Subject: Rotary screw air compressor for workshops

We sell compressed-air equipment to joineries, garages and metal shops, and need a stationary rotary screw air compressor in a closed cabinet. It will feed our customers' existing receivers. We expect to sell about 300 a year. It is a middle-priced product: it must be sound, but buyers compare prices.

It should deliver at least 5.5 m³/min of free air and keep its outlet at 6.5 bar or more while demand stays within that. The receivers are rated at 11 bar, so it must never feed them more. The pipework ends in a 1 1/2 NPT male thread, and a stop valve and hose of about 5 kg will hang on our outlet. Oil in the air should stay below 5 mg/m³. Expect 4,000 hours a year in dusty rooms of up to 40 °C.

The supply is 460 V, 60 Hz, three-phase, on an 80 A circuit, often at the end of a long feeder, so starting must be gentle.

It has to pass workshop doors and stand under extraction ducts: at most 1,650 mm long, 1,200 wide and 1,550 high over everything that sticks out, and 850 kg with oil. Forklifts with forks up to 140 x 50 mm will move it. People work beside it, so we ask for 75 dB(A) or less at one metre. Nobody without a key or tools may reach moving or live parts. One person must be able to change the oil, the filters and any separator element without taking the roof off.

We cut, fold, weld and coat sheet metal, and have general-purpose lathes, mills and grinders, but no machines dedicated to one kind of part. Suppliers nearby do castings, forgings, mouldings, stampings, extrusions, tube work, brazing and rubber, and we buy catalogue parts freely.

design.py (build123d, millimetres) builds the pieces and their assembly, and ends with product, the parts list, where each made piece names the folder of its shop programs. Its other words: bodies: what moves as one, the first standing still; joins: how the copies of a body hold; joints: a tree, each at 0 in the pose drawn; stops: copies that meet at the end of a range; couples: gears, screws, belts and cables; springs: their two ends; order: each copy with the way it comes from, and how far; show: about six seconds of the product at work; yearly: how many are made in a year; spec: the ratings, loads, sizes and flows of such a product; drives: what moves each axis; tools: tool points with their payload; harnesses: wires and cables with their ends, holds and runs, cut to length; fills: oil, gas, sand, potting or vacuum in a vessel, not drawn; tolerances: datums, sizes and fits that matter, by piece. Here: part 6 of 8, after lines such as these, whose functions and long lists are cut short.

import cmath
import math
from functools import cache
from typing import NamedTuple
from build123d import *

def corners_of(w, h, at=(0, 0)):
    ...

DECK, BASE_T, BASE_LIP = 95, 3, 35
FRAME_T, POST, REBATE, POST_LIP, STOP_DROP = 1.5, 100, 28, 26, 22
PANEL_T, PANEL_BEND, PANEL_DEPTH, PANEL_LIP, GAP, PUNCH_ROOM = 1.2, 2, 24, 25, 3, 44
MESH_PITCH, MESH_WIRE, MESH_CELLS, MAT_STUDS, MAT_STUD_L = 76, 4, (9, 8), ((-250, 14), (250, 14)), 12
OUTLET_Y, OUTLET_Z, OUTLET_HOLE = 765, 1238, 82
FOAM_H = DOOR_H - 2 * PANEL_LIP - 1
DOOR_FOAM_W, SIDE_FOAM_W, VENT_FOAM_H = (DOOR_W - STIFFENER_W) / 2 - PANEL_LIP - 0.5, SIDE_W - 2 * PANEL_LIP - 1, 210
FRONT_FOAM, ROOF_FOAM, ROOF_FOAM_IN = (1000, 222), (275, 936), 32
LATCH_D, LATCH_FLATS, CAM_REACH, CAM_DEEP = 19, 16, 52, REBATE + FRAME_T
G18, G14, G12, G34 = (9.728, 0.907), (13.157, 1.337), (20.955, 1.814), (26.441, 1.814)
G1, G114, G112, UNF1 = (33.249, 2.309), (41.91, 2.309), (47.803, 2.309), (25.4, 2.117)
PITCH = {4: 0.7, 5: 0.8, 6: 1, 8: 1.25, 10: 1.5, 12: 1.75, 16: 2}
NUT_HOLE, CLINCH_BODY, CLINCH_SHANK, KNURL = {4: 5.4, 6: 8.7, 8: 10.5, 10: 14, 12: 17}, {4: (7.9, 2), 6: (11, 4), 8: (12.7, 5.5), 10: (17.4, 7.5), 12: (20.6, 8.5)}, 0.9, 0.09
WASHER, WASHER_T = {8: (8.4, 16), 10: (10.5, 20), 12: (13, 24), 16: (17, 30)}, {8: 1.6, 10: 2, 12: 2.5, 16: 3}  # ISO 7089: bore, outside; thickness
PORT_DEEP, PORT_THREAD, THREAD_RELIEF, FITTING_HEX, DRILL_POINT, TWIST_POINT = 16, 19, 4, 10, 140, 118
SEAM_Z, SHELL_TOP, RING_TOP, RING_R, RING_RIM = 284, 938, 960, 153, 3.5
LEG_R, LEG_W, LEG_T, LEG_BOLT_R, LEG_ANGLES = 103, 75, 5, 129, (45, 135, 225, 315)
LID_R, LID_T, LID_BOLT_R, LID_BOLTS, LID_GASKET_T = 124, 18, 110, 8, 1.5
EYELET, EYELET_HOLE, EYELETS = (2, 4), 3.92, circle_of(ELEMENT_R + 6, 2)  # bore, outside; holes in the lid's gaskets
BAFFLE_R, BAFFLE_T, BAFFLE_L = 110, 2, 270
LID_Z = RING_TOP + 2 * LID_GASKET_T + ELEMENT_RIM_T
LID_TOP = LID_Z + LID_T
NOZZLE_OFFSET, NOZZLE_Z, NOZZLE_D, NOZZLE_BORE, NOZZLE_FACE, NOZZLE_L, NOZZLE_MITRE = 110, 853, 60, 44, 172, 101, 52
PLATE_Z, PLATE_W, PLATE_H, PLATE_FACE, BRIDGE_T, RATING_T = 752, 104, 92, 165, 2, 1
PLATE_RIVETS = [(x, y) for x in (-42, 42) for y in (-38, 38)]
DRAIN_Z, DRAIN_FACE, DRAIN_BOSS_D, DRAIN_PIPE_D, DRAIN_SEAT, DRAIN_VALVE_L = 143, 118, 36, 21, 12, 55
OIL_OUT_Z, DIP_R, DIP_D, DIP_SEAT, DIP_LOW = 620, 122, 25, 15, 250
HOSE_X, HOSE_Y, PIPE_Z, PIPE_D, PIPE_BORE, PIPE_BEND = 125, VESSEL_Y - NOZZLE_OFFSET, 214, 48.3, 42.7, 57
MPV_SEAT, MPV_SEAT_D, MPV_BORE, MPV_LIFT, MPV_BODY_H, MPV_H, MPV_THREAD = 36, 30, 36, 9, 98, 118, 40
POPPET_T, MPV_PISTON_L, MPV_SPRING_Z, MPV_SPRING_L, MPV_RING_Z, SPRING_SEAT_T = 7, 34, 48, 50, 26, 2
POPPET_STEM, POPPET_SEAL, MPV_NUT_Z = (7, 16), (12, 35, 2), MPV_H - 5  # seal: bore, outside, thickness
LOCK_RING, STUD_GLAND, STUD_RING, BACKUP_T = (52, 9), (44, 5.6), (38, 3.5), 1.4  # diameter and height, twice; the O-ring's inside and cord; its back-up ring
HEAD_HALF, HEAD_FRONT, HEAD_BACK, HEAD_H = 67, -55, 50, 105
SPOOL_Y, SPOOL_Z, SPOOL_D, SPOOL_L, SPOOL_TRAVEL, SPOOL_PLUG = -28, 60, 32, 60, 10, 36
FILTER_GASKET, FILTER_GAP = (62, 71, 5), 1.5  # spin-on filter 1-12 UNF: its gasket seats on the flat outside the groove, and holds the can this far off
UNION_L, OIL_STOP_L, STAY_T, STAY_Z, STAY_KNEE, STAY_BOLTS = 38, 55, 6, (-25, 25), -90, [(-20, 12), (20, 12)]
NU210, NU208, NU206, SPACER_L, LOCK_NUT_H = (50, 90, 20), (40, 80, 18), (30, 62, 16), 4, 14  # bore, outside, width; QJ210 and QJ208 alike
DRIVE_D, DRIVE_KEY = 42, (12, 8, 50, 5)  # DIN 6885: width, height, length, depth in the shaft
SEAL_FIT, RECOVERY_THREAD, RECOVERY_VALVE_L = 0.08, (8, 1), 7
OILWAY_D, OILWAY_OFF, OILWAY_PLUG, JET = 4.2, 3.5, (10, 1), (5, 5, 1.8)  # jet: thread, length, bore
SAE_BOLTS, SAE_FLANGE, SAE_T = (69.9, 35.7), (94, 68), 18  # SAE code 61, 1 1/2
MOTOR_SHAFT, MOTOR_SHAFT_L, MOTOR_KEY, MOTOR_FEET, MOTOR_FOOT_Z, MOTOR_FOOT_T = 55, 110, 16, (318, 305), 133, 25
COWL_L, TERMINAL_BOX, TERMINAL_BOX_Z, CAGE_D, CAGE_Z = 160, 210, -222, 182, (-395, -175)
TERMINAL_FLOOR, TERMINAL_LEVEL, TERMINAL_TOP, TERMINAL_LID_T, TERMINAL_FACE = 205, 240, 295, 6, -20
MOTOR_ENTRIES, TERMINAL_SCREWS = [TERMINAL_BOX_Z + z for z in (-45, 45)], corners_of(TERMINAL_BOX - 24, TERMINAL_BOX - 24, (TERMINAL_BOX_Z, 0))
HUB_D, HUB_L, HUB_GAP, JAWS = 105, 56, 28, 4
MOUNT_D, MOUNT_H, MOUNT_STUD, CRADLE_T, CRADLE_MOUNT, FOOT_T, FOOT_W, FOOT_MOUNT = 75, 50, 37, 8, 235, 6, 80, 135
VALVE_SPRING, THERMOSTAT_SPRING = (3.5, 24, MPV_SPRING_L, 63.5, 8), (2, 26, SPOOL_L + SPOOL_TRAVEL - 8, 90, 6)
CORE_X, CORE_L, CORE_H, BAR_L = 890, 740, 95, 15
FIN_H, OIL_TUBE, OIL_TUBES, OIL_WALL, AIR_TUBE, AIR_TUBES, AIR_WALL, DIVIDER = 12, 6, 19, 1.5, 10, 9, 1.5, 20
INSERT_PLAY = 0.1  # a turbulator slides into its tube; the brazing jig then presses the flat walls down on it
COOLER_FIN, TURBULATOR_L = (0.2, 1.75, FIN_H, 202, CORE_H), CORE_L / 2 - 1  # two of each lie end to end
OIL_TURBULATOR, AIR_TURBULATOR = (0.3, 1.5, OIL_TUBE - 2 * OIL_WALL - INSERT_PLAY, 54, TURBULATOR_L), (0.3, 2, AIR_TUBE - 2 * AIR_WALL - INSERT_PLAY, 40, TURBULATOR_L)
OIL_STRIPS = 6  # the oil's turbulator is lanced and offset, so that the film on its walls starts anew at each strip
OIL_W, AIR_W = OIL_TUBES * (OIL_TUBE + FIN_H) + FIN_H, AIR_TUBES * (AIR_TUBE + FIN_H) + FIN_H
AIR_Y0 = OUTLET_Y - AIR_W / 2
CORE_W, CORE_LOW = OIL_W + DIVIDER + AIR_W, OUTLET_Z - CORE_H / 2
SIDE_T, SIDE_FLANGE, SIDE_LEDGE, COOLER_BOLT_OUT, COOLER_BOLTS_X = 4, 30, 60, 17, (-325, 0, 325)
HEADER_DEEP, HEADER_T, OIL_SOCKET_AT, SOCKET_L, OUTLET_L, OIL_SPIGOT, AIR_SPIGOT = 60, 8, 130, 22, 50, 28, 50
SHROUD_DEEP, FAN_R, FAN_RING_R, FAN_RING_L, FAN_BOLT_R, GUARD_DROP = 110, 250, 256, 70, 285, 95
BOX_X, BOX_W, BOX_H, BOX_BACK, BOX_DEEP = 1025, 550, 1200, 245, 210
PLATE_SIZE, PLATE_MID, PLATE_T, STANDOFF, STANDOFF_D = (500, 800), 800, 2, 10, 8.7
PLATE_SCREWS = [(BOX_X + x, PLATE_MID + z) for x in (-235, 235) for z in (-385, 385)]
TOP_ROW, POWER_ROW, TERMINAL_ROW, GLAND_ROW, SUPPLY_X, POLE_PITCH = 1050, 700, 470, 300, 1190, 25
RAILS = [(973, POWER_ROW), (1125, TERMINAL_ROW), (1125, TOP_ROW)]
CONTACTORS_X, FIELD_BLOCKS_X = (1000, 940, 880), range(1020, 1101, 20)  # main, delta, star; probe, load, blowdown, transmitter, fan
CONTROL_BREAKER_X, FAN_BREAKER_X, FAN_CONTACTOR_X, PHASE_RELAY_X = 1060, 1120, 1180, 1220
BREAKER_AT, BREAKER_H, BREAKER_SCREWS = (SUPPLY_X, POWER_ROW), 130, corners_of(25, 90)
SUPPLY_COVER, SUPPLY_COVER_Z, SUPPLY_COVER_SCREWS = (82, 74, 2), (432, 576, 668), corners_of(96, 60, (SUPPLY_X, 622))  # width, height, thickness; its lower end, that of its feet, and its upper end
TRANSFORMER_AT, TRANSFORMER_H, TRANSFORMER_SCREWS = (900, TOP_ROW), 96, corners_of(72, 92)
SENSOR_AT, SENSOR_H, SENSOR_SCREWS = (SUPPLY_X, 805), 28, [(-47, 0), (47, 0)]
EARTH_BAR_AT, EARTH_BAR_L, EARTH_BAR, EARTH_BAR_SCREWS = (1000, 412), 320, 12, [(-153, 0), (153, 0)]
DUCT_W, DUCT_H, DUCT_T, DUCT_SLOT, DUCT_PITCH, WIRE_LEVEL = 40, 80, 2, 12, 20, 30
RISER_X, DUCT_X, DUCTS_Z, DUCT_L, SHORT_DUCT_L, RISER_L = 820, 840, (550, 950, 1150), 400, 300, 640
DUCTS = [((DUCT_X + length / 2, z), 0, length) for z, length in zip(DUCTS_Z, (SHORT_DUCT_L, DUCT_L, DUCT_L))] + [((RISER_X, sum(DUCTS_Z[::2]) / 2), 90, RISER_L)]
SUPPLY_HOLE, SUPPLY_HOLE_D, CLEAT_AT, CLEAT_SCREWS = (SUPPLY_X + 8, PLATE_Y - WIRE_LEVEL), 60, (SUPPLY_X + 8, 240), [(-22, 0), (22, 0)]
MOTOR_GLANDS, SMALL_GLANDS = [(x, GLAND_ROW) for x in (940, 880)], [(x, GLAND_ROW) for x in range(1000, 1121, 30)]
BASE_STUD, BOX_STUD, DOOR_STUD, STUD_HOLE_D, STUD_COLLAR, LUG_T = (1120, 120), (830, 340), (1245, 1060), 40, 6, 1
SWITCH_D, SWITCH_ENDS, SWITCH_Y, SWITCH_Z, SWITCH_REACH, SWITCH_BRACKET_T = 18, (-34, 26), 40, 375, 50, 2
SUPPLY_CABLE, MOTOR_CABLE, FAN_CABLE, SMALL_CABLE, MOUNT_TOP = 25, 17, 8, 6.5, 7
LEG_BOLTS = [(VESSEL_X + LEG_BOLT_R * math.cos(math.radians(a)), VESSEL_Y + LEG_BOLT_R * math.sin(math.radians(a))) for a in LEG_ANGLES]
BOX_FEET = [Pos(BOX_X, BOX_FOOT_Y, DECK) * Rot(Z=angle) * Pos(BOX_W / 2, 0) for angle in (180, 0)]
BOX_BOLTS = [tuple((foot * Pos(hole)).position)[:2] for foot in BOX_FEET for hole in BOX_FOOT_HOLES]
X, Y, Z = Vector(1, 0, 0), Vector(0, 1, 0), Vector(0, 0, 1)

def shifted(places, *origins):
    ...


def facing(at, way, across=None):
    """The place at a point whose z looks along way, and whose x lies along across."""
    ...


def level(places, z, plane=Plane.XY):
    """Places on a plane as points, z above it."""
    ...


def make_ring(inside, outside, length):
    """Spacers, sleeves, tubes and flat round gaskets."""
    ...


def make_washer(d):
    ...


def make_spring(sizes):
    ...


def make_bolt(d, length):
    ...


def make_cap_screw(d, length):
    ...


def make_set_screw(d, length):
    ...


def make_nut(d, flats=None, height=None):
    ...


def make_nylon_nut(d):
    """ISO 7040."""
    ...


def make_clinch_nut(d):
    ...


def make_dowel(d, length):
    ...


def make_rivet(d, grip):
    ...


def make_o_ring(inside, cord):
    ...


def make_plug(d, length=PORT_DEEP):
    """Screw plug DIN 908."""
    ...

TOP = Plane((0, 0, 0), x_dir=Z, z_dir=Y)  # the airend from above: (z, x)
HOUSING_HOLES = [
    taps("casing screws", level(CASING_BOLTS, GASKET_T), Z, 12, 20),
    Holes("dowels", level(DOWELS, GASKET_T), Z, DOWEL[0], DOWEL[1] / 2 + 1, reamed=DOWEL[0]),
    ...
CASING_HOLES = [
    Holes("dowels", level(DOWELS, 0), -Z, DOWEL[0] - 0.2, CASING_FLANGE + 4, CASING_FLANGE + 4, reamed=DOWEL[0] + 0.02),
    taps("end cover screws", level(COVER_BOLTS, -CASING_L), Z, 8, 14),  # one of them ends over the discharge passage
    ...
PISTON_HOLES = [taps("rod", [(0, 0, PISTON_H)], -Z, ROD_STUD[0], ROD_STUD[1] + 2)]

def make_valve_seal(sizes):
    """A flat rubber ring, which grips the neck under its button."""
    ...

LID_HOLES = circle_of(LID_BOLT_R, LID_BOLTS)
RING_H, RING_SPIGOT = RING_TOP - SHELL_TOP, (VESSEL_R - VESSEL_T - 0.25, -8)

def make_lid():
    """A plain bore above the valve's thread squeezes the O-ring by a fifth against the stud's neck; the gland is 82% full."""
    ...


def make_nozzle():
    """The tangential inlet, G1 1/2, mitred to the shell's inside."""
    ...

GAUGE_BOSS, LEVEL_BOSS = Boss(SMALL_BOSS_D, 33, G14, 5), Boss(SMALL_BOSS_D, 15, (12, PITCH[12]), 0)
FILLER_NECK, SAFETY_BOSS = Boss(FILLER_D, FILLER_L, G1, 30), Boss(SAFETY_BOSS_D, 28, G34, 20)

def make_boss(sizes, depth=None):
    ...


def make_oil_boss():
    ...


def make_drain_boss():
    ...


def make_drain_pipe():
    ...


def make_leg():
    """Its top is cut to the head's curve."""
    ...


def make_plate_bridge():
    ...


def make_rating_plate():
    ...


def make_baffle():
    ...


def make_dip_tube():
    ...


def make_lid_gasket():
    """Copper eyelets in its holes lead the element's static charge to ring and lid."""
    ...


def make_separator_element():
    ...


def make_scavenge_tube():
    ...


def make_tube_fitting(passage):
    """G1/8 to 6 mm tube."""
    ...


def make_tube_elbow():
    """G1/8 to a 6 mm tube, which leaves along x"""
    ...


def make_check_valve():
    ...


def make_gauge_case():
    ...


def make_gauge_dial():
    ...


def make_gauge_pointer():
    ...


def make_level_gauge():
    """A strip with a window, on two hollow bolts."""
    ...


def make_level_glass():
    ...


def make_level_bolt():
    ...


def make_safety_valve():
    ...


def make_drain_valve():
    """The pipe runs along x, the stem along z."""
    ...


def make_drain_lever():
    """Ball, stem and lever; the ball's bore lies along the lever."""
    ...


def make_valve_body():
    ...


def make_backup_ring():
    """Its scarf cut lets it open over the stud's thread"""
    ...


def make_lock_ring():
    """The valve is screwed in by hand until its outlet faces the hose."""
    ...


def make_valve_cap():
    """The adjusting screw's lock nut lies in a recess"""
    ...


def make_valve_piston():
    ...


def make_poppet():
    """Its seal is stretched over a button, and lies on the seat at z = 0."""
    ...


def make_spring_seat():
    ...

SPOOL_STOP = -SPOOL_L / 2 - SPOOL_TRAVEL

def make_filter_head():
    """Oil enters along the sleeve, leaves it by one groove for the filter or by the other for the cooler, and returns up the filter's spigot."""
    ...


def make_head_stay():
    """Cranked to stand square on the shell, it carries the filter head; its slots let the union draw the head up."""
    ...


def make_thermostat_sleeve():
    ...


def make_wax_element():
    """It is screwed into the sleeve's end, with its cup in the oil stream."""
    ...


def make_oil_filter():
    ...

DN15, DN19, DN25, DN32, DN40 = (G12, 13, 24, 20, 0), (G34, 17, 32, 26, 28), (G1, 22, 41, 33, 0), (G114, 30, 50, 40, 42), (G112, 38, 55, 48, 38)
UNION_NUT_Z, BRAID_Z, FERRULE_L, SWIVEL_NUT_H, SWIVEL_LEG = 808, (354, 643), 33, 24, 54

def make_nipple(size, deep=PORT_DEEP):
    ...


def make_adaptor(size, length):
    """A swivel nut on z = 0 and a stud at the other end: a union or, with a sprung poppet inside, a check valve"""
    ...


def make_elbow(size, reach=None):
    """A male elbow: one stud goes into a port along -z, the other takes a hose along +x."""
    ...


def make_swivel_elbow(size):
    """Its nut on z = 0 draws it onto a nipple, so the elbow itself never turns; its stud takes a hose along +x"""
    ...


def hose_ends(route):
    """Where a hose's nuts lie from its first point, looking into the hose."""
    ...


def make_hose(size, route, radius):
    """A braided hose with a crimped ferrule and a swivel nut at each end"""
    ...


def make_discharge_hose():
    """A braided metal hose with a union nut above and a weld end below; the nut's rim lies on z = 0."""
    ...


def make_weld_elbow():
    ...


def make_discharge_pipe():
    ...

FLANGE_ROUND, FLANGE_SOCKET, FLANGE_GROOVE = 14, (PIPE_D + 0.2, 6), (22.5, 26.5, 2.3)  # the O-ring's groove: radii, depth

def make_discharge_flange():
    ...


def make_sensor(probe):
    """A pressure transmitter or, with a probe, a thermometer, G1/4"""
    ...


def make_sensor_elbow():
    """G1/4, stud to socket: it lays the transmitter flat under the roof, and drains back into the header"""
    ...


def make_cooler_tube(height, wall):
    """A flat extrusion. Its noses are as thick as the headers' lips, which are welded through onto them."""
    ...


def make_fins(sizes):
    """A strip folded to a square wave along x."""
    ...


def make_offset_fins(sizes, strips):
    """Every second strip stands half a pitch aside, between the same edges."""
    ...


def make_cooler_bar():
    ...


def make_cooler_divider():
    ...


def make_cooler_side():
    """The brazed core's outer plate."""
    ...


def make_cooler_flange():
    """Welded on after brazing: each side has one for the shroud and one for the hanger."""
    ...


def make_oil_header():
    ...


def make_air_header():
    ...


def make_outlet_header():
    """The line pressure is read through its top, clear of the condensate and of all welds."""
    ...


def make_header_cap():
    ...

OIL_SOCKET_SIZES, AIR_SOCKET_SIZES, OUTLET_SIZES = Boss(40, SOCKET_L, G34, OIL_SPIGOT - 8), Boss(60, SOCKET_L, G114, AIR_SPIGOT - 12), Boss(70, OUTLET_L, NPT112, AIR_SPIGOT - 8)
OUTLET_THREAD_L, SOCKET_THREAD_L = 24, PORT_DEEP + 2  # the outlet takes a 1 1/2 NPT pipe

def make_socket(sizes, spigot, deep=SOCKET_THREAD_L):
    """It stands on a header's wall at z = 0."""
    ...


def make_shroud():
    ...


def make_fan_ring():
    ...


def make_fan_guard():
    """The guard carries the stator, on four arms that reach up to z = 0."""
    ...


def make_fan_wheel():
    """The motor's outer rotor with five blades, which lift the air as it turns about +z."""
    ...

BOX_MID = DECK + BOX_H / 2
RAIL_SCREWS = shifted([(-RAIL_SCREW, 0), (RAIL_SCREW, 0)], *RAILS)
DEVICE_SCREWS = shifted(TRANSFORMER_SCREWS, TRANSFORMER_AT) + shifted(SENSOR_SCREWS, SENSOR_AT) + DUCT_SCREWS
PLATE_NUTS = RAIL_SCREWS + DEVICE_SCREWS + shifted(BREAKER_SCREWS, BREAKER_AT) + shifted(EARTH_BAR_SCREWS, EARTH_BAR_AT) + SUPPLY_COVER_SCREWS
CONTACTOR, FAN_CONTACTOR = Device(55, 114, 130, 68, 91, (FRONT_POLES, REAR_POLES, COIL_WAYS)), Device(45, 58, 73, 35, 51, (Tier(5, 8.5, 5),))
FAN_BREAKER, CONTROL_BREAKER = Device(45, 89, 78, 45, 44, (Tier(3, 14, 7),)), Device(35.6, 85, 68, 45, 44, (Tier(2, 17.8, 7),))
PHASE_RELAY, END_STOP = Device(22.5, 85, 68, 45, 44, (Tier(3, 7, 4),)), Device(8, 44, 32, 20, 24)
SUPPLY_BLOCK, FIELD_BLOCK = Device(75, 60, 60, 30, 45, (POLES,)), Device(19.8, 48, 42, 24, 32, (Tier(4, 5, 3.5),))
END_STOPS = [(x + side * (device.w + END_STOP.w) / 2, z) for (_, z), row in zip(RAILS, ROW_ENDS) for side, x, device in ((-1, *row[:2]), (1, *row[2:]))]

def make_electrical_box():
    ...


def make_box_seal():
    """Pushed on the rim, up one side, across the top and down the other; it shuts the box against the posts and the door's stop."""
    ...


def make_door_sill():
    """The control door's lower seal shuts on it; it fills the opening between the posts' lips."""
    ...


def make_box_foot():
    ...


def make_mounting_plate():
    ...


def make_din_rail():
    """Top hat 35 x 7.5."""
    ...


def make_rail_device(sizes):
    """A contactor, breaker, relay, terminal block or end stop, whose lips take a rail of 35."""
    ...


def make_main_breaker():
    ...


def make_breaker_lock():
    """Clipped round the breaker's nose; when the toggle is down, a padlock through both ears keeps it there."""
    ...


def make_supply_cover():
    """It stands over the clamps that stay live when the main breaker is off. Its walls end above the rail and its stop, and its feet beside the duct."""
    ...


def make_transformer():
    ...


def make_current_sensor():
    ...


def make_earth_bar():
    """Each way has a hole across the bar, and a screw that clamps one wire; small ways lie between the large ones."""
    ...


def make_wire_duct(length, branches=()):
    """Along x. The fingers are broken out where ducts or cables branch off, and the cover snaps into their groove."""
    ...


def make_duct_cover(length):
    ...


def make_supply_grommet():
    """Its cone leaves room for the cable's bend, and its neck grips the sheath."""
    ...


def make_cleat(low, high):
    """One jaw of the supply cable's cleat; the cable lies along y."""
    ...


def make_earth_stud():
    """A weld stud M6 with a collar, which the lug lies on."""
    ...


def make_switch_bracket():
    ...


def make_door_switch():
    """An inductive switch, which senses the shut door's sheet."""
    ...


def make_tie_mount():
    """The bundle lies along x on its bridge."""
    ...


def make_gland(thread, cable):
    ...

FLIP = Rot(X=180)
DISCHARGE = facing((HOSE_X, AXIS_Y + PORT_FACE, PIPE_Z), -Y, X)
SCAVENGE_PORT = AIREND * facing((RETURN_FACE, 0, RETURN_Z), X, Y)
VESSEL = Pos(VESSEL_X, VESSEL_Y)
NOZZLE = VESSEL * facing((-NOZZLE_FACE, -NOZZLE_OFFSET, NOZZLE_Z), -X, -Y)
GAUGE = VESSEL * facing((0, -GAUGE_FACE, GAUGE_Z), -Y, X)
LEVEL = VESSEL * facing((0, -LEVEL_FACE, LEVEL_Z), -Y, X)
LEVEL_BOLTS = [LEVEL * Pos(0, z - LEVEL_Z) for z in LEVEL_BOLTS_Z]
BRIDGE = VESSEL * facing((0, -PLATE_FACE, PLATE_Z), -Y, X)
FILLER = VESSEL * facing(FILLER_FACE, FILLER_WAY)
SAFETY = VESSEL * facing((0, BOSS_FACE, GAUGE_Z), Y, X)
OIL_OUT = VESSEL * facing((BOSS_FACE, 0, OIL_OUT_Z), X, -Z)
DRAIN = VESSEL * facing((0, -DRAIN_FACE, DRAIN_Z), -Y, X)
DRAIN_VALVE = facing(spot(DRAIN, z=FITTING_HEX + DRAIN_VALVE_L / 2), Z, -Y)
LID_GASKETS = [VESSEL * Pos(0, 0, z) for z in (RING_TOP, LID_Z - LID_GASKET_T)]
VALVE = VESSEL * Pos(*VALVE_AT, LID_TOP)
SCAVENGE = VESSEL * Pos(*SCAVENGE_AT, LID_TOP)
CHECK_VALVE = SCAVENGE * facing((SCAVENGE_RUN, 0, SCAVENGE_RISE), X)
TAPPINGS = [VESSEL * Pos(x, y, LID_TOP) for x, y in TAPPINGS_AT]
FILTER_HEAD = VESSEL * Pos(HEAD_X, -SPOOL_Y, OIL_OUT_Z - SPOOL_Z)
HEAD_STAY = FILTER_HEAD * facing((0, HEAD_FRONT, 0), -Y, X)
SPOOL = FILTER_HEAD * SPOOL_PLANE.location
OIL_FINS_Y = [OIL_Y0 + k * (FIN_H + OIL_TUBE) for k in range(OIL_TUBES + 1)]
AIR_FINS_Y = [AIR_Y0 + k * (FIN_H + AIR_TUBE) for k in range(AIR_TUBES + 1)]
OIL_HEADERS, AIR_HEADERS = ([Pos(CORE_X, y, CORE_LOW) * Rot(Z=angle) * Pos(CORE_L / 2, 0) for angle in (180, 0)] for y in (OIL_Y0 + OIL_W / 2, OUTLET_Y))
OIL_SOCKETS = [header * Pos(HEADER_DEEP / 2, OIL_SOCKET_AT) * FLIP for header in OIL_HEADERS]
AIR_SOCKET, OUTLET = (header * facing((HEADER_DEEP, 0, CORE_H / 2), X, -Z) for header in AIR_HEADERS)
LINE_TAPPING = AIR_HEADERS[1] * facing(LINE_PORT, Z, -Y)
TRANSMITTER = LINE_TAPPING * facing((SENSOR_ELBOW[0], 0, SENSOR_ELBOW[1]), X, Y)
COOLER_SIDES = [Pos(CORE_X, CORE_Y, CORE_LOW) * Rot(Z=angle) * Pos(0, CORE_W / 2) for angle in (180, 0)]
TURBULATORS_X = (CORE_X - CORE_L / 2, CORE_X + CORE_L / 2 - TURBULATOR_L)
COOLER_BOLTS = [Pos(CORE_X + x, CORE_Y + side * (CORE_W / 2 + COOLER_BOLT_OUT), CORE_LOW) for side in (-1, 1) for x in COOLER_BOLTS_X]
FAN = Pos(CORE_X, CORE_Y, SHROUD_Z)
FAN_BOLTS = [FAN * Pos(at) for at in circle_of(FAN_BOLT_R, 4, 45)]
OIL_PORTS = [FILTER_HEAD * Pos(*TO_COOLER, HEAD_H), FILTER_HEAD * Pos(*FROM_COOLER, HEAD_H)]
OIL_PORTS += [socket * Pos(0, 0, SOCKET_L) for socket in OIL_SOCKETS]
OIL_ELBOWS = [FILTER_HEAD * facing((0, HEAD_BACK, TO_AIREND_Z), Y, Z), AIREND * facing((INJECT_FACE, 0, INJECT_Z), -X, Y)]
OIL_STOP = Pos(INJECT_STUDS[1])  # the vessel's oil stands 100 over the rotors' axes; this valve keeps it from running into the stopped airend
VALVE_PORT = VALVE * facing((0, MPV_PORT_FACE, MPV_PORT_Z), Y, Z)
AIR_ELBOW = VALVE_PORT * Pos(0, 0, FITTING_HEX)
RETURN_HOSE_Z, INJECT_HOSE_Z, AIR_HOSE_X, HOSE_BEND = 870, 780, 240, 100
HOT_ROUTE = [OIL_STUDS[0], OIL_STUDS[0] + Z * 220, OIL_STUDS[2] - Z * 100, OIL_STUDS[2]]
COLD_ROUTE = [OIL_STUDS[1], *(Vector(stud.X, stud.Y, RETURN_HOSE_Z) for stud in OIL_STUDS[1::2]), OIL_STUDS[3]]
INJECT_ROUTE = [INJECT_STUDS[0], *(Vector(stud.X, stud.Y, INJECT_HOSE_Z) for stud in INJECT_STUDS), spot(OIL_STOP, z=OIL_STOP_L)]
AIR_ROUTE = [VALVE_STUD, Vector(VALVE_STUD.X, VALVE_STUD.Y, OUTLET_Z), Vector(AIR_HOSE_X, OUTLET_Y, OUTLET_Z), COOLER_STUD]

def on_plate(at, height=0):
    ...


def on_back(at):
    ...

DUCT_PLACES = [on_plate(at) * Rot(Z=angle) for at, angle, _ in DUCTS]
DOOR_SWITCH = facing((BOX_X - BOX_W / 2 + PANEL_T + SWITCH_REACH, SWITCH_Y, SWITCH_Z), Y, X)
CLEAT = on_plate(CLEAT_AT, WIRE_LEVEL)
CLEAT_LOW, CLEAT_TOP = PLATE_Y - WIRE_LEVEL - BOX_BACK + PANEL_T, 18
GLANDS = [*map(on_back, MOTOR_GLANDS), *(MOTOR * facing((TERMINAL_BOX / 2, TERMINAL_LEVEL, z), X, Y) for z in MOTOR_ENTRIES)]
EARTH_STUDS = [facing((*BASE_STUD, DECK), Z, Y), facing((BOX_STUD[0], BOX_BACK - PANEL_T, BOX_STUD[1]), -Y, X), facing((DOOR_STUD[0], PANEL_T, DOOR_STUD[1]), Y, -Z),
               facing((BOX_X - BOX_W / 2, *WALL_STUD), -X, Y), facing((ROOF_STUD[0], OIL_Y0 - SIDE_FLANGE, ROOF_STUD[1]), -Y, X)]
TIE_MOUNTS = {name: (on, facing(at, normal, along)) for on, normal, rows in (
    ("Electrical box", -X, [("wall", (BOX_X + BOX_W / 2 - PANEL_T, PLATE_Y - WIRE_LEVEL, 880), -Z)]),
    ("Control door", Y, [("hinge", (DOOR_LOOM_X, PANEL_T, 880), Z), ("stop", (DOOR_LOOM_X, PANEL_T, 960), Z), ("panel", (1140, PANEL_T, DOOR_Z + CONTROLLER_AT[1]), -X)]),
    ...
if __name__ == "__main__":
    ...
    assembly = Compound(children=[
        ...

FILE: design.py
        VESSEL * Pos(0, 0, SHELL_TOP + RING_SPIGOT[1] - BAFFLE_L) * make_baffle(),  # Baffle-1
        *[VESSEL * Rot(Z=angle) * Pos(LEG_R, 0, DECK) * make_leg() for angle in LEG_ANGLES],  # Leg
        *[Pos(x, y, DECK + LEG_T) * make_washer(10) for x, y in LEG_BOLTS],  # Leg washer
        *[Pos(x, y, DECK + LEG_T + WASHER_T[10]) * make_bolt(10, 20) for x, y in LEG_BOLTS],  # Leg bolt
        NOZZLE * make_nozzle(),  # Nozzle-1
        GAUGE * make_boss(GAUGE_BOSS),  # Gauge boss-1
        *[place * make_boss(LEVEL_BOSS) for place in LEVEL_BOLTS],  # Level boss
        FILLER * make_boss(FILLER_NECK),  # Filler neck-1
        SAFETY * make_boss(SAFETY_BOSS),  # Safety boss-1
        OIL_OUT * make_oil_boss(),  # Oil boss-1
        VESSEL * Pos(DIP_R, 0, DIP_LOW) * make_dip_tube(),  # Dip tube-1
        VESSEL * Pos(0, 0, DRAIN_Z) * make_drain_boss(),  # Drain boss-1
        DRAIN * make_drain_pipe(),  # Drain pipe-1
        BRIDGE * make_plate_bridge(),  # Plate bridge-1
        BRIDGE * make_rating_plate(),  # Rating plate-1
        *[BRIDGE * Pos(x, y, RATING_T) * make_rivet(3, BRIDGE_T + RATING_T) for x, y in PLATE_RIVETS],  # Plate rivet
        *[place * make_lid_gasket() for place in LID_GASKETS],  # Lid gasket
        *[place * Pos(at) * make_ring(*EYELET, LID_GASKET_T) for place in LID_GASKETS for at in EYELETS],  # Gasket eyelet
        VESSEL * Pos(0, 0, RING_TOP + LID_GASKET_T) * make_separator_element(),  # Separator element-1
        VESSEL * Pos(0, 0, LID_Z) * make_lid(),  # Lid-1
        *[VESSEL * Pos(x, y, LID_TOP) * make_washer(12) for x, y in LID_HOLES],  # Lid washer

        *[VESSEL * Pos(x, y, LID_TOP + WASHER_T[12]) * make_bolt(12, 35) for x, y in LID_HOLES],  # Lid bolt
        SCAVENGE * make_tube_fitting(6),  # Scavenge fitting-1
        SCAVENGE * make_scavenge_tube(),  # Scavenge tube-1
        CHECK_VALVE * make_check_valve(),  # Check valve-1
        *[place * make_tube_fitting(4) for place in TAPPINGS],  # Tube fitting
        SCAVENGE_PORT * make_tube_elbow(),  # Tube elbow-1
        GAUGE * make_gauge_case(),  # Gauge case-1
        GAUGE * make_gauge_dial(),  # Gauge dial-1
        GAUGE * make_gauge_pointer(),  # Gauge pointer-1
        LEVEL * make_level_gauge(),  # Level gauge-1
        LEVEL * make_level_glass(),  # Level glass-1
        *[place * Pos(0, 0, 18) * make_level_bolt() for place in LEVEL_BOLTS],  # Level bolt
        FILLER * make_plug(G1[0]),  # Filler plug-1
        SAFETY * make_safety_valve(),  # Safety valve-1
        DRAIN * make_nipple(DN15, 12),  # Drain nipple-1
        DRAIN_VALVE * make_drain_valve(),  # Drain valve-1
        DRAIN_VALVE * Rot(Z=-90) * make_drain_lever(),  # Drain lever-1
        DRAIN * Pos(0, 0, FITTING_HEX + DRAIN_VALVE_L) * make_plug(G12[0], 12),  # Drain plug-1

        VALVE * make_lock_ring(),  # Valve lock ring-1
        VALVE * Pos(0, 0, -BACKUP_T) * make_backup_ring(),  # Backup ring-1
        VALVE * Pos(0, 0, -(BACKUP_T + STUD_GLAND[1]) / 2) * make_o_ring(*STUD_RING),  # Stud ring-1
        VALVE * make_valve_body(),  # Valve body-1
        VALVE * Pos(0, 0, MPV_SEAT) * make_poppet(),  # Poppet-1
        VALVE * Pos(0, 0, MPV_SEAT) * make_valve_seal(POPPET_SEAL),  # Poppet seal-1
        VALVE * Pos(0, 0, MPV_SEAT + POPPET_T) * make_valve_piston(),  # Valve piston-1
        VALVE * Pos(0, 0, MPV_SEAT + POPPET_T + MPV_RING_Z) * make_o_ring(32.5, 2),  # Valve piston ring-1
        VALVE * Pos(0, 0, MPV_SPRING_Z) * make_spring(VALVE_SPRING),  # Valve spring-1
        VALVE * Pos(0, 0, MPV_SPRING_Z + MPV_SPRING_L) * make_spring_seat(),  # Spring seat-1
        VALVE * Pos(0, 0, MPV_BODY_H) * make_valve_cap(),  # Valve cap-1
        VALVE * Pos(0, 0, MPV_SPRING_Z + MPV_SPRING_L + SPRING_SEAT_T + 20) * make_set_screw(10, 20),  # Adjusting screw-1
        VALVE * Pos(0, 0, MPV_NUT_Z) * make_nut(10, height=MPV_H - MPV_NUT_Z),  # Adjusting nut-1

        OIL_OUT * make_nipple(DN25),  # Head nipple-1
        OIL_OUT * Pos(0, 0, FITTING_HEX) * make_adaptor(DN25, UNION_L),  # Head union-1
        FILTER_HEAD * make_head_stay(),  # Head stay-1
        *[HEAD_STAY * Pos(x, y, STAY_T) * make_washer(8) for x, y in STAY_BOLTS],  # Stay washer
        *[HEAD_STAY * Pos(x, y, STAY_T + WASHER_T[8]) * make_bolt(8, 20) for x, y in STAY_BOLTS],  # Stay bolt
        FILTER_HEAD * make_filter_head(),  # Filter head-1
        SPOOL * make_thermostat_sleeve(),  # Thermostat sleeve-1
        SPOOL * make_wax_element(),  # Wax element-1
        SPOOL * Pos(0, 0, SPOOL_L / 2 - 5) * make_dowel(4, HEAD_HALF - PORT_DEEP - SPOOL_L / 2 + 5),  # Wax pin-1
        SPOOL * Pos(0, 0, SPOOL_STOP) * make_spring(THERMOSTAT_SPRING),  # Thermostat spring-1
        SPOOL * Pos(0, 0, HEAD_HALF) * make_plug(SPOOL_PLUG),  # Thermostat plug-1
        FILTER_HEAD * Pos(0, 0, -PORT_DEEP) * make_ring(17, UNF1[0], 2 * PORT_DEEP),  # Filter spigot-1
        FILTER_HEAD * make_oil_filter(),  # Oil filter-1
        FILTER_HEAD * FLIP * make_ring(*FILTER_GASKET),  # Oil filter gasket-1
        *[port * make_nipple(DN19) for port in OIL_PORTS],  # Oil nipple
        *[place * make_elbow(DN19) for place in OIL_ELBOWS],  # Oil elbow
        OIL_STOP * make_adaptor(DN19, OIL_STOP_L),  # Oil stop valve-1
        Pos(HOT_ROUTE[0]) * make_hose(DN19, HOT_ROUTE, HOSE_BEND),  # Hot oil hose-1
        Pos(COLD_ROUTE[0]) * make_hose(DN19, COLD_ROUTE, HOSE_BEND),  # Cold oil hose-1
        Pos(INJECT_ROUTE[0]) * make_hose(DN19, INJECT_ROUTE, HOSE_BEND),  # Injection hose-1
        AIR_ELBOW * make_swivel_elbow(DN32),  # Air elbow-1
        *[port * make_nipple(DN32) for port in (AIR_SOCKET * Pos(0, 0, SOCKET_L), VALVE_PORT)],  # Air nipple
        Pos(AIR_ROUTE[0]) * make_hose(DN32, AIR_ROUTE, HOSE_BEND),  # Air hose-1
        NOZZLE * Rot(Z=-90) * make_elbow(DN40, NOZZLE_Z - UNION_NUT_Z),  # Inlet elbow-1
        Pos(HOSE_X, HOSE_Y, UNION_NUT_Z) * make_discharge_hose(),  # Discharge hose-1
        Pos(HOSE_X, HOSE_Y, PIPE_Z + PIPE_BEND) * make_weld_elbow(),  # Weld elbow-1
        DISCHARGE * Pos(0, 0, SAE_T - FLANGE_SOCKET[1]) * make_discharge_pipe(),  # Discharge pipe-1
        DISCHARGE * make_discharge_flange(),  # Discharge flange-1
        DISCHARGE * Pos(0, 0, 1.15) * make_o_ring(46, 3),  # Flange ring-1
        *[DISCHARGE * Pos(x, y, SAE_T) * make_cap_screw(12, 35) for x, y in corners_of(*SAE_BOLTS)],  # Flange screw

        *[Pos(CORE_X, y + FIN_H, CORE_LOW) * make_cooler_tube(OIL_TUBE, OIL_WALL) for y in OIL_FINS_Y[:-1]],  # Oil tube
        *[Pos(CORE_X, y + FIN_H, CORE_LOW) * make_cooler_tube(AIR_TUBE, AIR_WALL) for y in AIR_FINS_Y[:-1]],  # Air tube
        *[facing((x, y + FIN_H + OIL_WALL + INSERT_PLAY / 2, OUTLET_Z), X, -Z) * make_offset_fins(OIL_TURBULATOR, OIL_STRIPS) for y in OIL_FINS_Y[:-1] for x in TURBULATORS_X],  # Oil turbulator
        *[facing((x, y + FIN_H + AIR_WALL + INSERT_PLAY / 2, OUTLET_Z), X, -Z) * make_fins(AIR_TURBULATOR) for y in AIR_FINS_Y[:-1] for x in TURBULATORS_X],  # Air turbulator
        *[Pos(CORE_X + end * (CORE_L / 2 - BAR_L) / 2, y, CORE_LOW) * make_fins(COOLER_FIN) for y in OIL_FINS_Y + AIR_FINS_Y for end in (-1, 1)],  # Cooler fin
        *[Pos(CORE_X + end * (CORE_L - BAR_L) / 2, y, CORE_LOW) * make_cooler_bar() for y in OIL_FINS_Y + AIR_FINS_Y for end in (-1, 1)],  # Cooler bar
        Pos(CORE_X, AIR_Y0 - DIVIDER, CORE_LOW) * make_cooler_divider(),  # Cooler divider-1
        *[place * make_cooler_side() for place in COOLER_SIDES],  # Cooler side
        *[place * Pos(0, 0, z) * make_cooler_flange() for place in COOLER_SIDES for z in (0, SIDE_LEDGE - SIDE_T)],  # Cooler flange
        *[header * make_oil_header() for header in OIL_HEADERS],  # Oil header
        AIR_HEADERS[0] * make_air_header(),  # Air header-1
        AIR_HEADERS[1] * make_outlet_header(),  # Outlet header-1
        *[header * Pos(0, end * (w - HEADER_T) / 2) * make_header_cap() for headers, w in ((OIL_HEADERS, OIL_W), (AIR_HEADERS, AIR_W)) for header in headers for end in (-1, 1)],  # Header cap
        *[place * make_socket(OIL_SOCKET_SIZES, OIL_SPIGOT) for place in OIL_SOCKETS],  # Oil socket
        AIR_SOCKET * make_socket(AIR_SOCKET_SIZES, AIR_SPIGOT),  # Air socket-1
        OUTLET * make_socket(OUTLET_SIZES, AIR_SPIGOT, OUTLET_THREAD_L),  # Outlet-1
        LINE_TAPPING * make_sensor_elbow(),  # Sensor elbow-1
        TRANSMITTER * make_sensor(0),  # Pressure transmitter-1
        *[place * Pos(0, 0, SIDE_LEDGE + FRAME_T) * make_clinch_nut(8) for place in COOLER_BOLTS],  # Hanger nut
        *[place * Pos(0, 0, SIDE_LEDGE - SIDE_T) * FLIP * make_bolt(8, 16) for place in COOLER_BOLTS],  # Cooler bolt
        FAN * make_shroud(),  # Shroud-1
        FAN * Pos(0, 0, -FAN_RING_L) * make_fan_ring(),  # Fan ring-1
        *[place * Pos(0, 0, -FRAME_T) * FLIP * make_bolt(8, 16) for place in COOLER_BOLTS],  # Shroud bolt
        *[place * Pos(0, 0, SIDE_T) * make_nylon_nut(8) for place in COOLER_BOLTS],  # Shroud nut
        FAN * make_fan_guard(),  # Fan guard-1
        FAN * make_fan_wheel(),  # Fan wheel-1
        *[place * Pos(0, 0, FRAME_T) * make_clinch_nut(8) for place in FAN_BOLTS],  # Fan nut
        *[place * Pos(0, 0, -4) * FLIP * make_bolt(8, 16) for place in FAN_BOLTS],  # Fan bolt

        facing((BOX_X, BOX_BACK, BOX_MID), -Y, X) * make_electrical_box(),  # Electrical box-1
        facing((BOX_X, BOX_BACK, BOX_MID), -Y, X) * make_box_seal(),  # Box seal-1
        Pos(BOX_X, 0, DECK + 2 * FRAME_T) * Rot(Y=180) * make_door_sill(),  # Door sill-1
        *[foot * make_box_foot() for foot in BOX_FEET],  # Box foot
        *[Pos(x, y, DECK + BASE_T) * make_bolt(8, 16) for x, y in BOX_BOLTS],  # Box bolt
        *[on_plate(at, -PLATE_T - STANDOFF) * make_ring(6, STANDOFF_D, STANDOFF) for at in PLATE_SCREWS],  # Standoff
        on_plate((BOX_X, PLATE_MID), -PLATE_T) * make_mounting_plate(),  # Mounting plate-1
        *[on_plate(at, -PLATE_T) * FLIP * make_clinch_nut(4) for at in PLATE_NUTS],  # Plate nut
        *[on_plate(at) * make_bolt(6, 10) for at in PLATE_SCREWS],  # Plate bolt
        *[on_plate(at) * make_din_rail() for at in RAILS],  # Rail
        *[on_plate(at, 1) * make_cap_screw(4, 8) for at in RAIL_SCREWS],  # Rail screw
        *[on_plate((x, POWER_ROW)) * make_rail_device(CONTACTOR) for x in CONTACTORS_X],  # Contactor
        on_plate((SUPPLY_X, TERMINAL_ROW)) * make_rail_device(SUPPLY_BLOCK),  # Supply terminals-1
        *[on_plate((x, TERMINAL_ROW)) * make_rail_device(FIELD_BLOCK) for x in FIELD_BLOCKS_X],  # Field terminals
        on_plate((FAN_BREAKER_X, TOP_ROW)) * make_rail_device(FAN_BREAKER),  # Fan breaker-1
        on_plate((FAN_CONTACTOR_X, TOP_ROW)) * make_rail_device(FAN_CONTACTOR),  # Fan contactor-1
        on_plate((CONTROL_BREAKER_X, TOP_ROW)) * make_rail_device(CONTROL_BREAKER),  # Control breaker-1
        on_plate((PHASE_RELAY_X, TOP_ROW)) * make_rail_device(PHASE_RELAY),  # Phase relay-1
        *[on_plate(at) * make_rail_device(END_STOP) for at in END_STOPS],  # End stop
        on_plate(BREAKER_AT) * make_main_breaker(),  # Main breaker-1
        on_plate(BREAKER_AT) * make_breaker_lock(),  # Breaker lock-1
        on_plate((SUPPLY_X, sum(SUPPLY_COVER_Z[::2]) / 2)) * make_supply_cover(),  # Supply cover-1
        *[on_plate(at, SUPPLY_COVER[2]) * make_cap_screw(4, 8) for at in SUPPLY_COVER_SCREWS],  # Supply cover screw
        *[on_plate(at, 25) * make_cap_screw(4, 30) for at in shifted(BREAKER_SCREWS, BREAKER_AT)],  # Breaker screw
        on_plate(TRANSFORMER_AT) * make_transformer(),  # Transformer-1
        on_plate(SENSOR_AT) * make_current_sensor(),  # Current sensor-1
        on_plate(EARTH_BAR_AT) * make_earth_bar(),  # Earth bar-1
        *[on_plate(at, EARTH_BAR) * make_cap_screw(4, 16) for at in shifted(EARTH_BAR_SCREWS, EARTH_BAR_AT)],  # Bar screw
        DUCT_PLACES[0] * make_wire_duct(SHORT_DUCT_L, tuple(x - DUCTS[0][0][0] for x in FIELD_BLOCKS_X[::3])),  # Short duct-1
        *[place * make_wire_duct(DUCT_L) for place in DUCT_PLACES[1:3]],  # Wire duct
        DUCT_PLACES[3] * make_wire_duct(RISER_L, tuple(z - DUCTS[3][0][1] for z in DUCTS_Z)),  # Riser duct-1
        DUCT_PLACES[0] * Pos(0, 0, DUCT_H) * make_duct_cover(SHORT_DUCT_L),  # Short duct cover-1
        *[place * Pos(0, 0, DUCT_H) * make_duct_cover(DUCT_L) for place in DUCT_PLACES[1:3]],  # Wire duct cover
        DUCT_PLACES[3] * Pos(0, 0, DUCT_H) * make_duct_cover(RISER_L),  # Riser duct cover-1
        *[on_plate(at, 2) * make_cap_screw(4, 8) for at in DEVICE_SCREWS],  # Device screw
        Pos(*SUPPLY_HOLE, DECK) * make_supply_grommet(),  # Supply grommet-1
        CLEAT * make_cleat(CLEAT_LOW, 0),  # Cleat base-1
        CLEAT * make_cleat(0, CLEAT_TOP),  # Cleat cap-1
        *[CLEAT * Pos(x, y, CLEAT_TOP) * make_cap_screw(6, 70) for x, y in CLEAT_SCREWS],  # Cleat screw
        *[on_back(at) * make_clinch_nut(6) for at in shifted(CLEAT_SCREWS, CLEAT_AT)],  # Cleat nut
        *[place * make_earth_stud() for place in EARTH_STUDS],  # Earth stud
        *[place * Pos(0, 0, STUD_COLLAR + LUG_T) * make_nut(6) for place in EARTH_STUDS],  # Stud nut
        *[place * make_tie_mount() for _, place in TIE_MOUNTS.values()],  # Tie mount
        DOOR_SWITCH * make_switch_bracket(),  # Switch bracket-1
        DOOR_SWITCH * make_door_switch(),  # Door switch-1
        *[DOOR_SWITCH * Pos(0, 0, z) * make_nut(SWITCH_D, 24, 4) for z in (-4, SWITCH_BRACKET_T)],  # Switch nut
        *[place * make_gland(32, MOTOR_CABLE) for place in GLANDS],  # Motor gland
        *[on_back(at) * Pos(0, 0, -PANEL_T) * FLIP * make_nut(32, 39, 6) for at in MOTOR_GLANDS],  # Motor gland nut
        *[on_back(at) * make_gland(16, SMALL_CABLE) for at in SMALL_GLANDS[:-1]],  # Small gland
        on_back(SMALL_GLANDS[-1]) * make_gland(16, FAN_CABLE),  # Fan gland-1
        *[on_back(at) * Pos(0, 0, -PANEL_T) * FLIP * make_nut(16, 22, 6) for at in SMALL_GLANDS],  # Small gland nut
    ])


# ======== Pieces
BLUE, BLACK, GREY, MACHINE_GREY, ZINC = "#1d3fb0 paint", "black paint", "#69707c paint", "dark grey paint", "zinc steel"
SHEET, PLATE, BOILER, BAR, IRON, STAINLESS = "steel DC01", "mild steel S235", "pressure vessel steel P355", "free-cutting steel 11SMnPb30", "cast iron", "stainless steel 304"


def thread(size, start, end, male=True):
    """Between two points, or two heights on z."""
    d, pitch = size if isinstance(size, tuple) else (size, PITCH.get(size, 1.5))
    start, end = ([0, 0, at] if isinstance(at, (int, float)) else list(at) for at in (start, end))
    return {"male": male, "d": d, "pitch": pitch, "from": start, "to": end}


def tapped(size, start, end):
    return thread(size, start, end, False)


def threads_of(table):
    return [tapped(row.thread, mouth, Vector(mouth) + row.way * row.finished) for row in table if row.thread for mouth in row.mouths]


def made(material, finish, *names, **more):
    return {name: {"folder": name.lower().replace(" ", "_"), "material": material, "finish": finish, **more} for name in names}


def standard(size, *names):
    return {name: {"bought": size} for name in names}


def bought(title, material, finish, grams, *threads, **more):
    return {"bought": title, "material": material, "finish": finish, "grams": grams, **({"threads": list(threads)} if threads else {}), **more}


def clinch_nuts(d, grams, *names):
    return dict.fromkeys(names, bought(f"self-clinching nut M{d}", "steel", ZINC, grams, tapped(d, CLINCH_BODY[d][1], -CLINCH_SHANK)))


def bearing(name, title, outer, inner):
    return {f"{name} {ring}": bought(title, "bearing steel 100Cr6", "ground steel", grams) for ring, grams in (("outer", outer), ("inner", inner))}


def nipple(title, size, grams, deep=PORT_DEEP):
    return bought(f"double nipple {title}", "steel", ZINC, grams, thread(size[0], 0, -deep), thread(size[0], FITTING_HEX, FITTING_HEX + deep))


def adaptor(title, size, length, grams):
    return bought(title, "steel", ZINC, grams, tapped(size[0], 0, PORT_DEEP), thread(size[0], length, length + PORT_DEEP))


def elbow(title, size, grams, reach=None):
    leg = size[4]
    return bought(f"adjustable male elbow {title}", "steel", ZINC, grams, thread(size[0], 0, -PORT_DEEP), thread(size[0], (reach or leg, 0, leg), ((reach or leg) + PORT_DEEP, 0, leg)))


def hose(title, size, route, grams):
    nuts = [tapped(size[0], end.origin, end.offset(PORT_DEEP).origin) for end in hose_ends(route)]
    return bought(f"convoluted compressor hose {title} with swivel nuts, 20 bar, 150 C", "rubber over wire braid on a PTFE liner", "grey rubber", grams, *nuts, flexible=True)


def gland(name, d, grams):
    return {name: bought(f"cable gland M{d}", "PA6", "black plastic", grams, thread(d, 0, -10)),
            f"{name} nut": bought(f"gland lock nut M{d}", "PA6", "black plastic", d // 6, tapped(d, 0, 6))}


def duct(name, length):
    return {name: bought(f"slotted wiring duct {DUCT_W} x {DUCT_H} x {length}", "PVC", "grey plastic", round(0.32 * length)),
            f"{name} cover": bought(f"wiring duct cover {DUCT_W} x {length}", "PVC", "grey plastic", round(0.1 * length))}


PROXIMITY = "inductive proximity switch M18, 8 mm, 2 wires, 24 V, with 2 m of cable"
LATCH = "quarter-turn cam lock 19 x 30 with lever, cam 52, keyed alike"
STOP = "emergency stop switch 22 mm, mushroom 40 with arrows, 2 NC, 6 A"
PANEL_UNIT = "compressor controller with 4.8 inch touch screen, 24 V 20 W"
MOTOR_UNIT = "induction motor IEC 200L B35, 2 poles, 460 V 37 kW, 3530 rpm"
FAN_UNIT = "axial fan 500 with external rotor motor and guard, 460 V 1300 W, 1750 rpm"
COUPLING, BUFFER = "jaw coupling 48, bores 42 and 55, 310 N m", "rubber buffer mount 75 x 50 M12, two studs 37 mm"
CANISTER, DIAL_GAUGE, SIGHT_GAUGE = "air filter housing, 7 m3/min", "back entry pressure gauge 63, 16 bar, G1/4", "oil level gauge, 165 centres, 16 bar"
SPIN_ON = "spin-on oil filter 96 x 210, 1-12 UNF, 70 L/min"
BALL_VALVE, WAX = "ball valve G1/2, 40 bar", "wax thermostat element 71 to 85 C, stroke 10"

PIECES = {
    # Base, frame and skin
    **made(PLATE, BLACK, "Base", "Cross channel", "Box foot"),
    **made(PLATE, BLUE, "Corner plate", "Centre plate"),

    **made(SHEET, BLUE, "Corner post", "Centre post", "Roof", "Door stop", "Panel stop", "Front hanger", "Rear hanger", "Duct end", "Roof beam",
           "Door", "Stiffener", "Left panel", "Vent panel", "Mat rail", "Mat side rail", "Outlet panel", "Latch rail", "Name post", "Exhaust grille", "Mat spacer", "Door angle", "Panel angle"),
    **made("aluminium 5052-H32", "aluminium", "Name plate"),
    **made(SHEET, BLACK, "Control door", "Shroud", "Fan ring", "Electrical box", "Switch bracket", "Door sill"),
    **made("foam", "#55565a foam", "Long seal", "Short seal", "Panel seal", "Vent seal"),
    **made("foam", "black foam", "Filter mat"),
    **made(BAR, ZINC, "Hinge pin"),
    **made("acetal (POM)", "black plastic", "Hinge bush"),
    **{name: bought(f"self-adhesive egg-crate foam 25 mm, die-cut {w:.0f} x {h:.0f}{note}", "foam", "#1c1c1f foam", round(w * h / 1800))
       for name, w, h, note in (("Hinge side foam", DOOR_FOAM_W, FOAM_H, ""), ("Latch side foam", DOOR_FOAM_W, FOAM_H, ", 2 holes"),
                                ("Left foam", SIDE_FOAM_W, FOAM_H, ", 2 holes"), ("Vent foam", SIDE_FOAM_W, VENT_FOAM_H, ", 2 holes"),
                                ("Roof front foam", *FRONT_FOAM, ""), ("Roof left foam", *ROOF_FOAM, ""))},
    "Duct seal": bought(f"self-adhesive EPDM sponge tape 20 x 3 x {CORE_W}, 130 C", "foam", "black foam", 4),
    "Mat mesh": bought(f"welded wire mesh {MESH_PITCH} x {MESH_PITCH} x {MESH_WIRE}, cut to {MESH_CELLS[0]} x {MESH_CELLS[1]} squares", PLATE, BLUE, 1220),
    "Mat stud": bought(f"weld stud M6 x {MAT_STUD_L}", PLATE, "steel", 2.5, thread(6, 0, MAT_STUD_L)),
    "Peg": bought("projection weld pin 5 x 16, head 14", PLATE, "steel", 4.1),
    "Grommet": bought("rubber grommet 5 x 9 x 3", "rubber NBR", "black rubber", 1),
    "Latch body": bought(LATCH, "zinc die-cast", "chrome", 48, thread((LATCH_D, 1), 0, REBATE)),
    "Latch nut": bought(LATCH, "steel", ZINC, 7, tapped((LATCH_D, 1), 0, 4)),
    "Latch handle": bought(LATCH, "zinc die-cast", "chrome", 90, tapped(5, CAM_DEEP + 2.8, CAM_DEEP - 9)),
    "Latch cam": bought(LATCH, "steel", ZINC, 30),
    "Keys": bought("two cam lock keys on a ring", "brass", "nickel", 16),
    "Controller": bought(PANEL_UNIT, "ABS", "#c9ccd2 plastic", 480),
    "Screen": bought(PANEL_UNIT, "glass", "#46525e plastic", 28),
    "Lamp strip": bought(PANEL_UNIT, "ABS", "#9a9ca3 plastic", 3),
    "Controller clamp": bought("panel clamp frame for a 152 x 106 cut-out", "ABS", "black plastic", 32),
    "Stop disc": bought("emergency stop legend disc 22 x 62", "ABS", "yellow plastic", 3),
    "Stop body": bought(STOP, "PA6", "black plastic", 14, thread((22, 1), 0, -13)),
    "Stop head": bought(STOP, "PC", "#d8281e plastic", 14),
    "Stop nut": bought(STOP, "PA6", "black plastic", 3, tapped((22, 1), 0, 6)),
    "Stop contacts": bought(STOP, "PA6", "dark grey plastic", 28),

    # Airend and drive
    **made("steel C45", "steel", "Male rotor", "Female rotor"),
    **made("steel C45", "ground steel", "Male inner spacer", "Male outer spacer", "Female inner spacer", "Female outer spacer"),
    **made(IRON, MACHINE_GREY, "Rotor housing", threads=threads_of(HOUSING_HOLES)),
    **made(IRON, MACHINE_GREY, "Discharge casing", threads=threads_of(CASING_HOLES)),
    **made(IRON, MACHINE_GREY, "End cover", "Seal cover", "Bell"),
    **made(BAR, "blackened steel", "Bearing plug"),
    **made("card", "dark green card", "Casing gasket", "Cover gasket", "Seal gasket", "Intake gasket", "Lid gasket"),
    **made(PLATE, BLACK, "Motor cradle", "Airend foot", "Filter bracket"),
    **bearing("Male roller", "cylindrical roller bearing NU210, 50 x 90 x 20, 73.5 kN", 202, 278),
    **bearing("Male thrust", "four-point contact ball bearing QJ210, 50 x 90 x 20, axial play 0.04 to 0.05", 234, 286),
    **bearing("Female roller", "cylindrical roller bearing NU208, 40 x 80 x 18, 62 kN", 158, 217),
    **bearing("Female thrust", "four-point contact ball bearing QJ208, 40 x 80 x 18, axial play 0.03 to 0.05", 184, 226),
    **bearing("Female inlet", "cylindrical roller bearing NU206, 30 x 62 x 16, 44 kN", 84, 116),
    "Seal sleeve": bought("hardened inner ring IR 45 x 50 x 35", "bearing steel 100Cr6", "ground steel", 102),
    "Shaft seal": bought("radial shaft seal 50 x 72 x 8, PTFE lip in a stainless case, 10 bar, 30 m/s", "stainless steel and PTFE", "stainless steel", 60),
    "Outer shaft seal": bought("radial shaft seal 50 x 65 x 8, PTFE lip in a stainless case, 10 bar, 30 m/s", "stainless steel and PTFE", "stainless steel", 45),
    "Recovery valve": bought("screw-in ball check valve M8 x 1, without spring", "steel", "steel", 2, thread(RECOVERY_THREAD, 0, -RECOVERY_VALVE_L)),
    "Male shim": bought("shim rings DIN 988 50 x 62, pack of about 0.5 in steps of 0.01", "steel", "steel", 4.1),
    "Female shim": bought("shim rings DIN 988 40 x 50, pack of about 0.5 in steps of 0.01", "steel", "steel", 2.8),
    "Male wave spring": bought("nested wave spring washer 80 x 90, free height 7.5, 700 N at 4", "spring steel", "steel", 18),
    "Female wave spring": bought("nested wave spring washer 70 x 80, free height 6.4, 700 N at 4", "spring steel", "steel", 16),
    "Male lock nut": bought("precision lock nut M50 x 1.5", "steel", "blackened steel", 195, tapped(50, 0, LOCK_NUT_H)),
    "Female lock nut": bought("precision lock nut M40 x 1.5", "steel", "blackened steel", 143, tapped(40, 0, LOCK_NUT_H)),
    "Jet": bought("threaded orifice jet M5 x 5, bore 1.8", "brass", "brass", 0.6, thread(JET[0], 0, -JET[1])),
    "Oilway plug": bought("taper screw plug DIN906 M10x1, steel, hexagon socket 5", "steel", ZINC, 3.9, thread(OILWAY_PLUG, 0, -8)),
    "Eye bolt": bought("eye bolt DIN580 M10, 230 kg, steel C15E, zinc-plated", "steel", ZINC, 93, thread(10, 0, -17)),
    "Temperature probe": bought("temperature sensor Pt100, G1/4", STAINLESS, "stainless steel", 70, thread(G14, 0, -10)),
    "Drive key": bought("parallel key DIN 6885 A 12 x 8 x 50", "steel C45", "steel", 36),
    "Airend hub": bought(COUPLING, "steel", "blackened steel", 3400, tapped(8, (0, HUB_D / 2, -HUB_L / 2), (0, DRIVE_D / 2 + 3.3, -HUB_L / 2))),
    "Motor hub": bought(COUPLING, "steel", "blackened steel", 2970, tapped(8, (0, HUB_D / 2, -HUB_L / 2), (0, MOTOR_SHAFT / 2 + 4.3, -HUB_L / 2))),
    "Spider": bought(COUPLING, "polyurethane rubber", "red rubber", 116),
    "Motor": bought(MOTOR_UNIT, "cast iron, steel and copper", "#3c5a8c paint", 173000, *[tapped(6, at, at - Y * 14) for at in level(TERMINAL_SCREWS, TERMINAL_TOP, TOP)],
                    *[tapped(32, (TERMINAL_BOX / 2, TERMINAL_LEVEL, z), (TERMINAL_BOX / 2 - 10, TERMINAL_LEVEL, z)) for z in MOTOR_ENTRIES]),
    "Terminal lid": bought(MOTOR_UNIT, IRON, "#3c5a8c paint", 2000),
    "Motor cowl": bought(MOTOR_UNIT, "steel", "#3c5a8c paint", 5000),
    "Motor shaft": bought(MOTOR_UNIT, "steel", "steel", 55000),
    "Mount plate": bought(BUFFER, "steel", ZINC, 134, thread(12, 0, -MOUNT_STUD)),
    "Mount rubber": bought(BUFFER, "rubber NBR", "black rubber", 218),

    # Intake
    **made("aluminium A356", "aluminium", "Intake body", "Intake cover"),
    **made("aluminium 6061-T6", "aluminium", "Intake disc"),
    **made("brass C360", "brass", "Intake piston", threads=threads_of(PISTON_HOLES)),
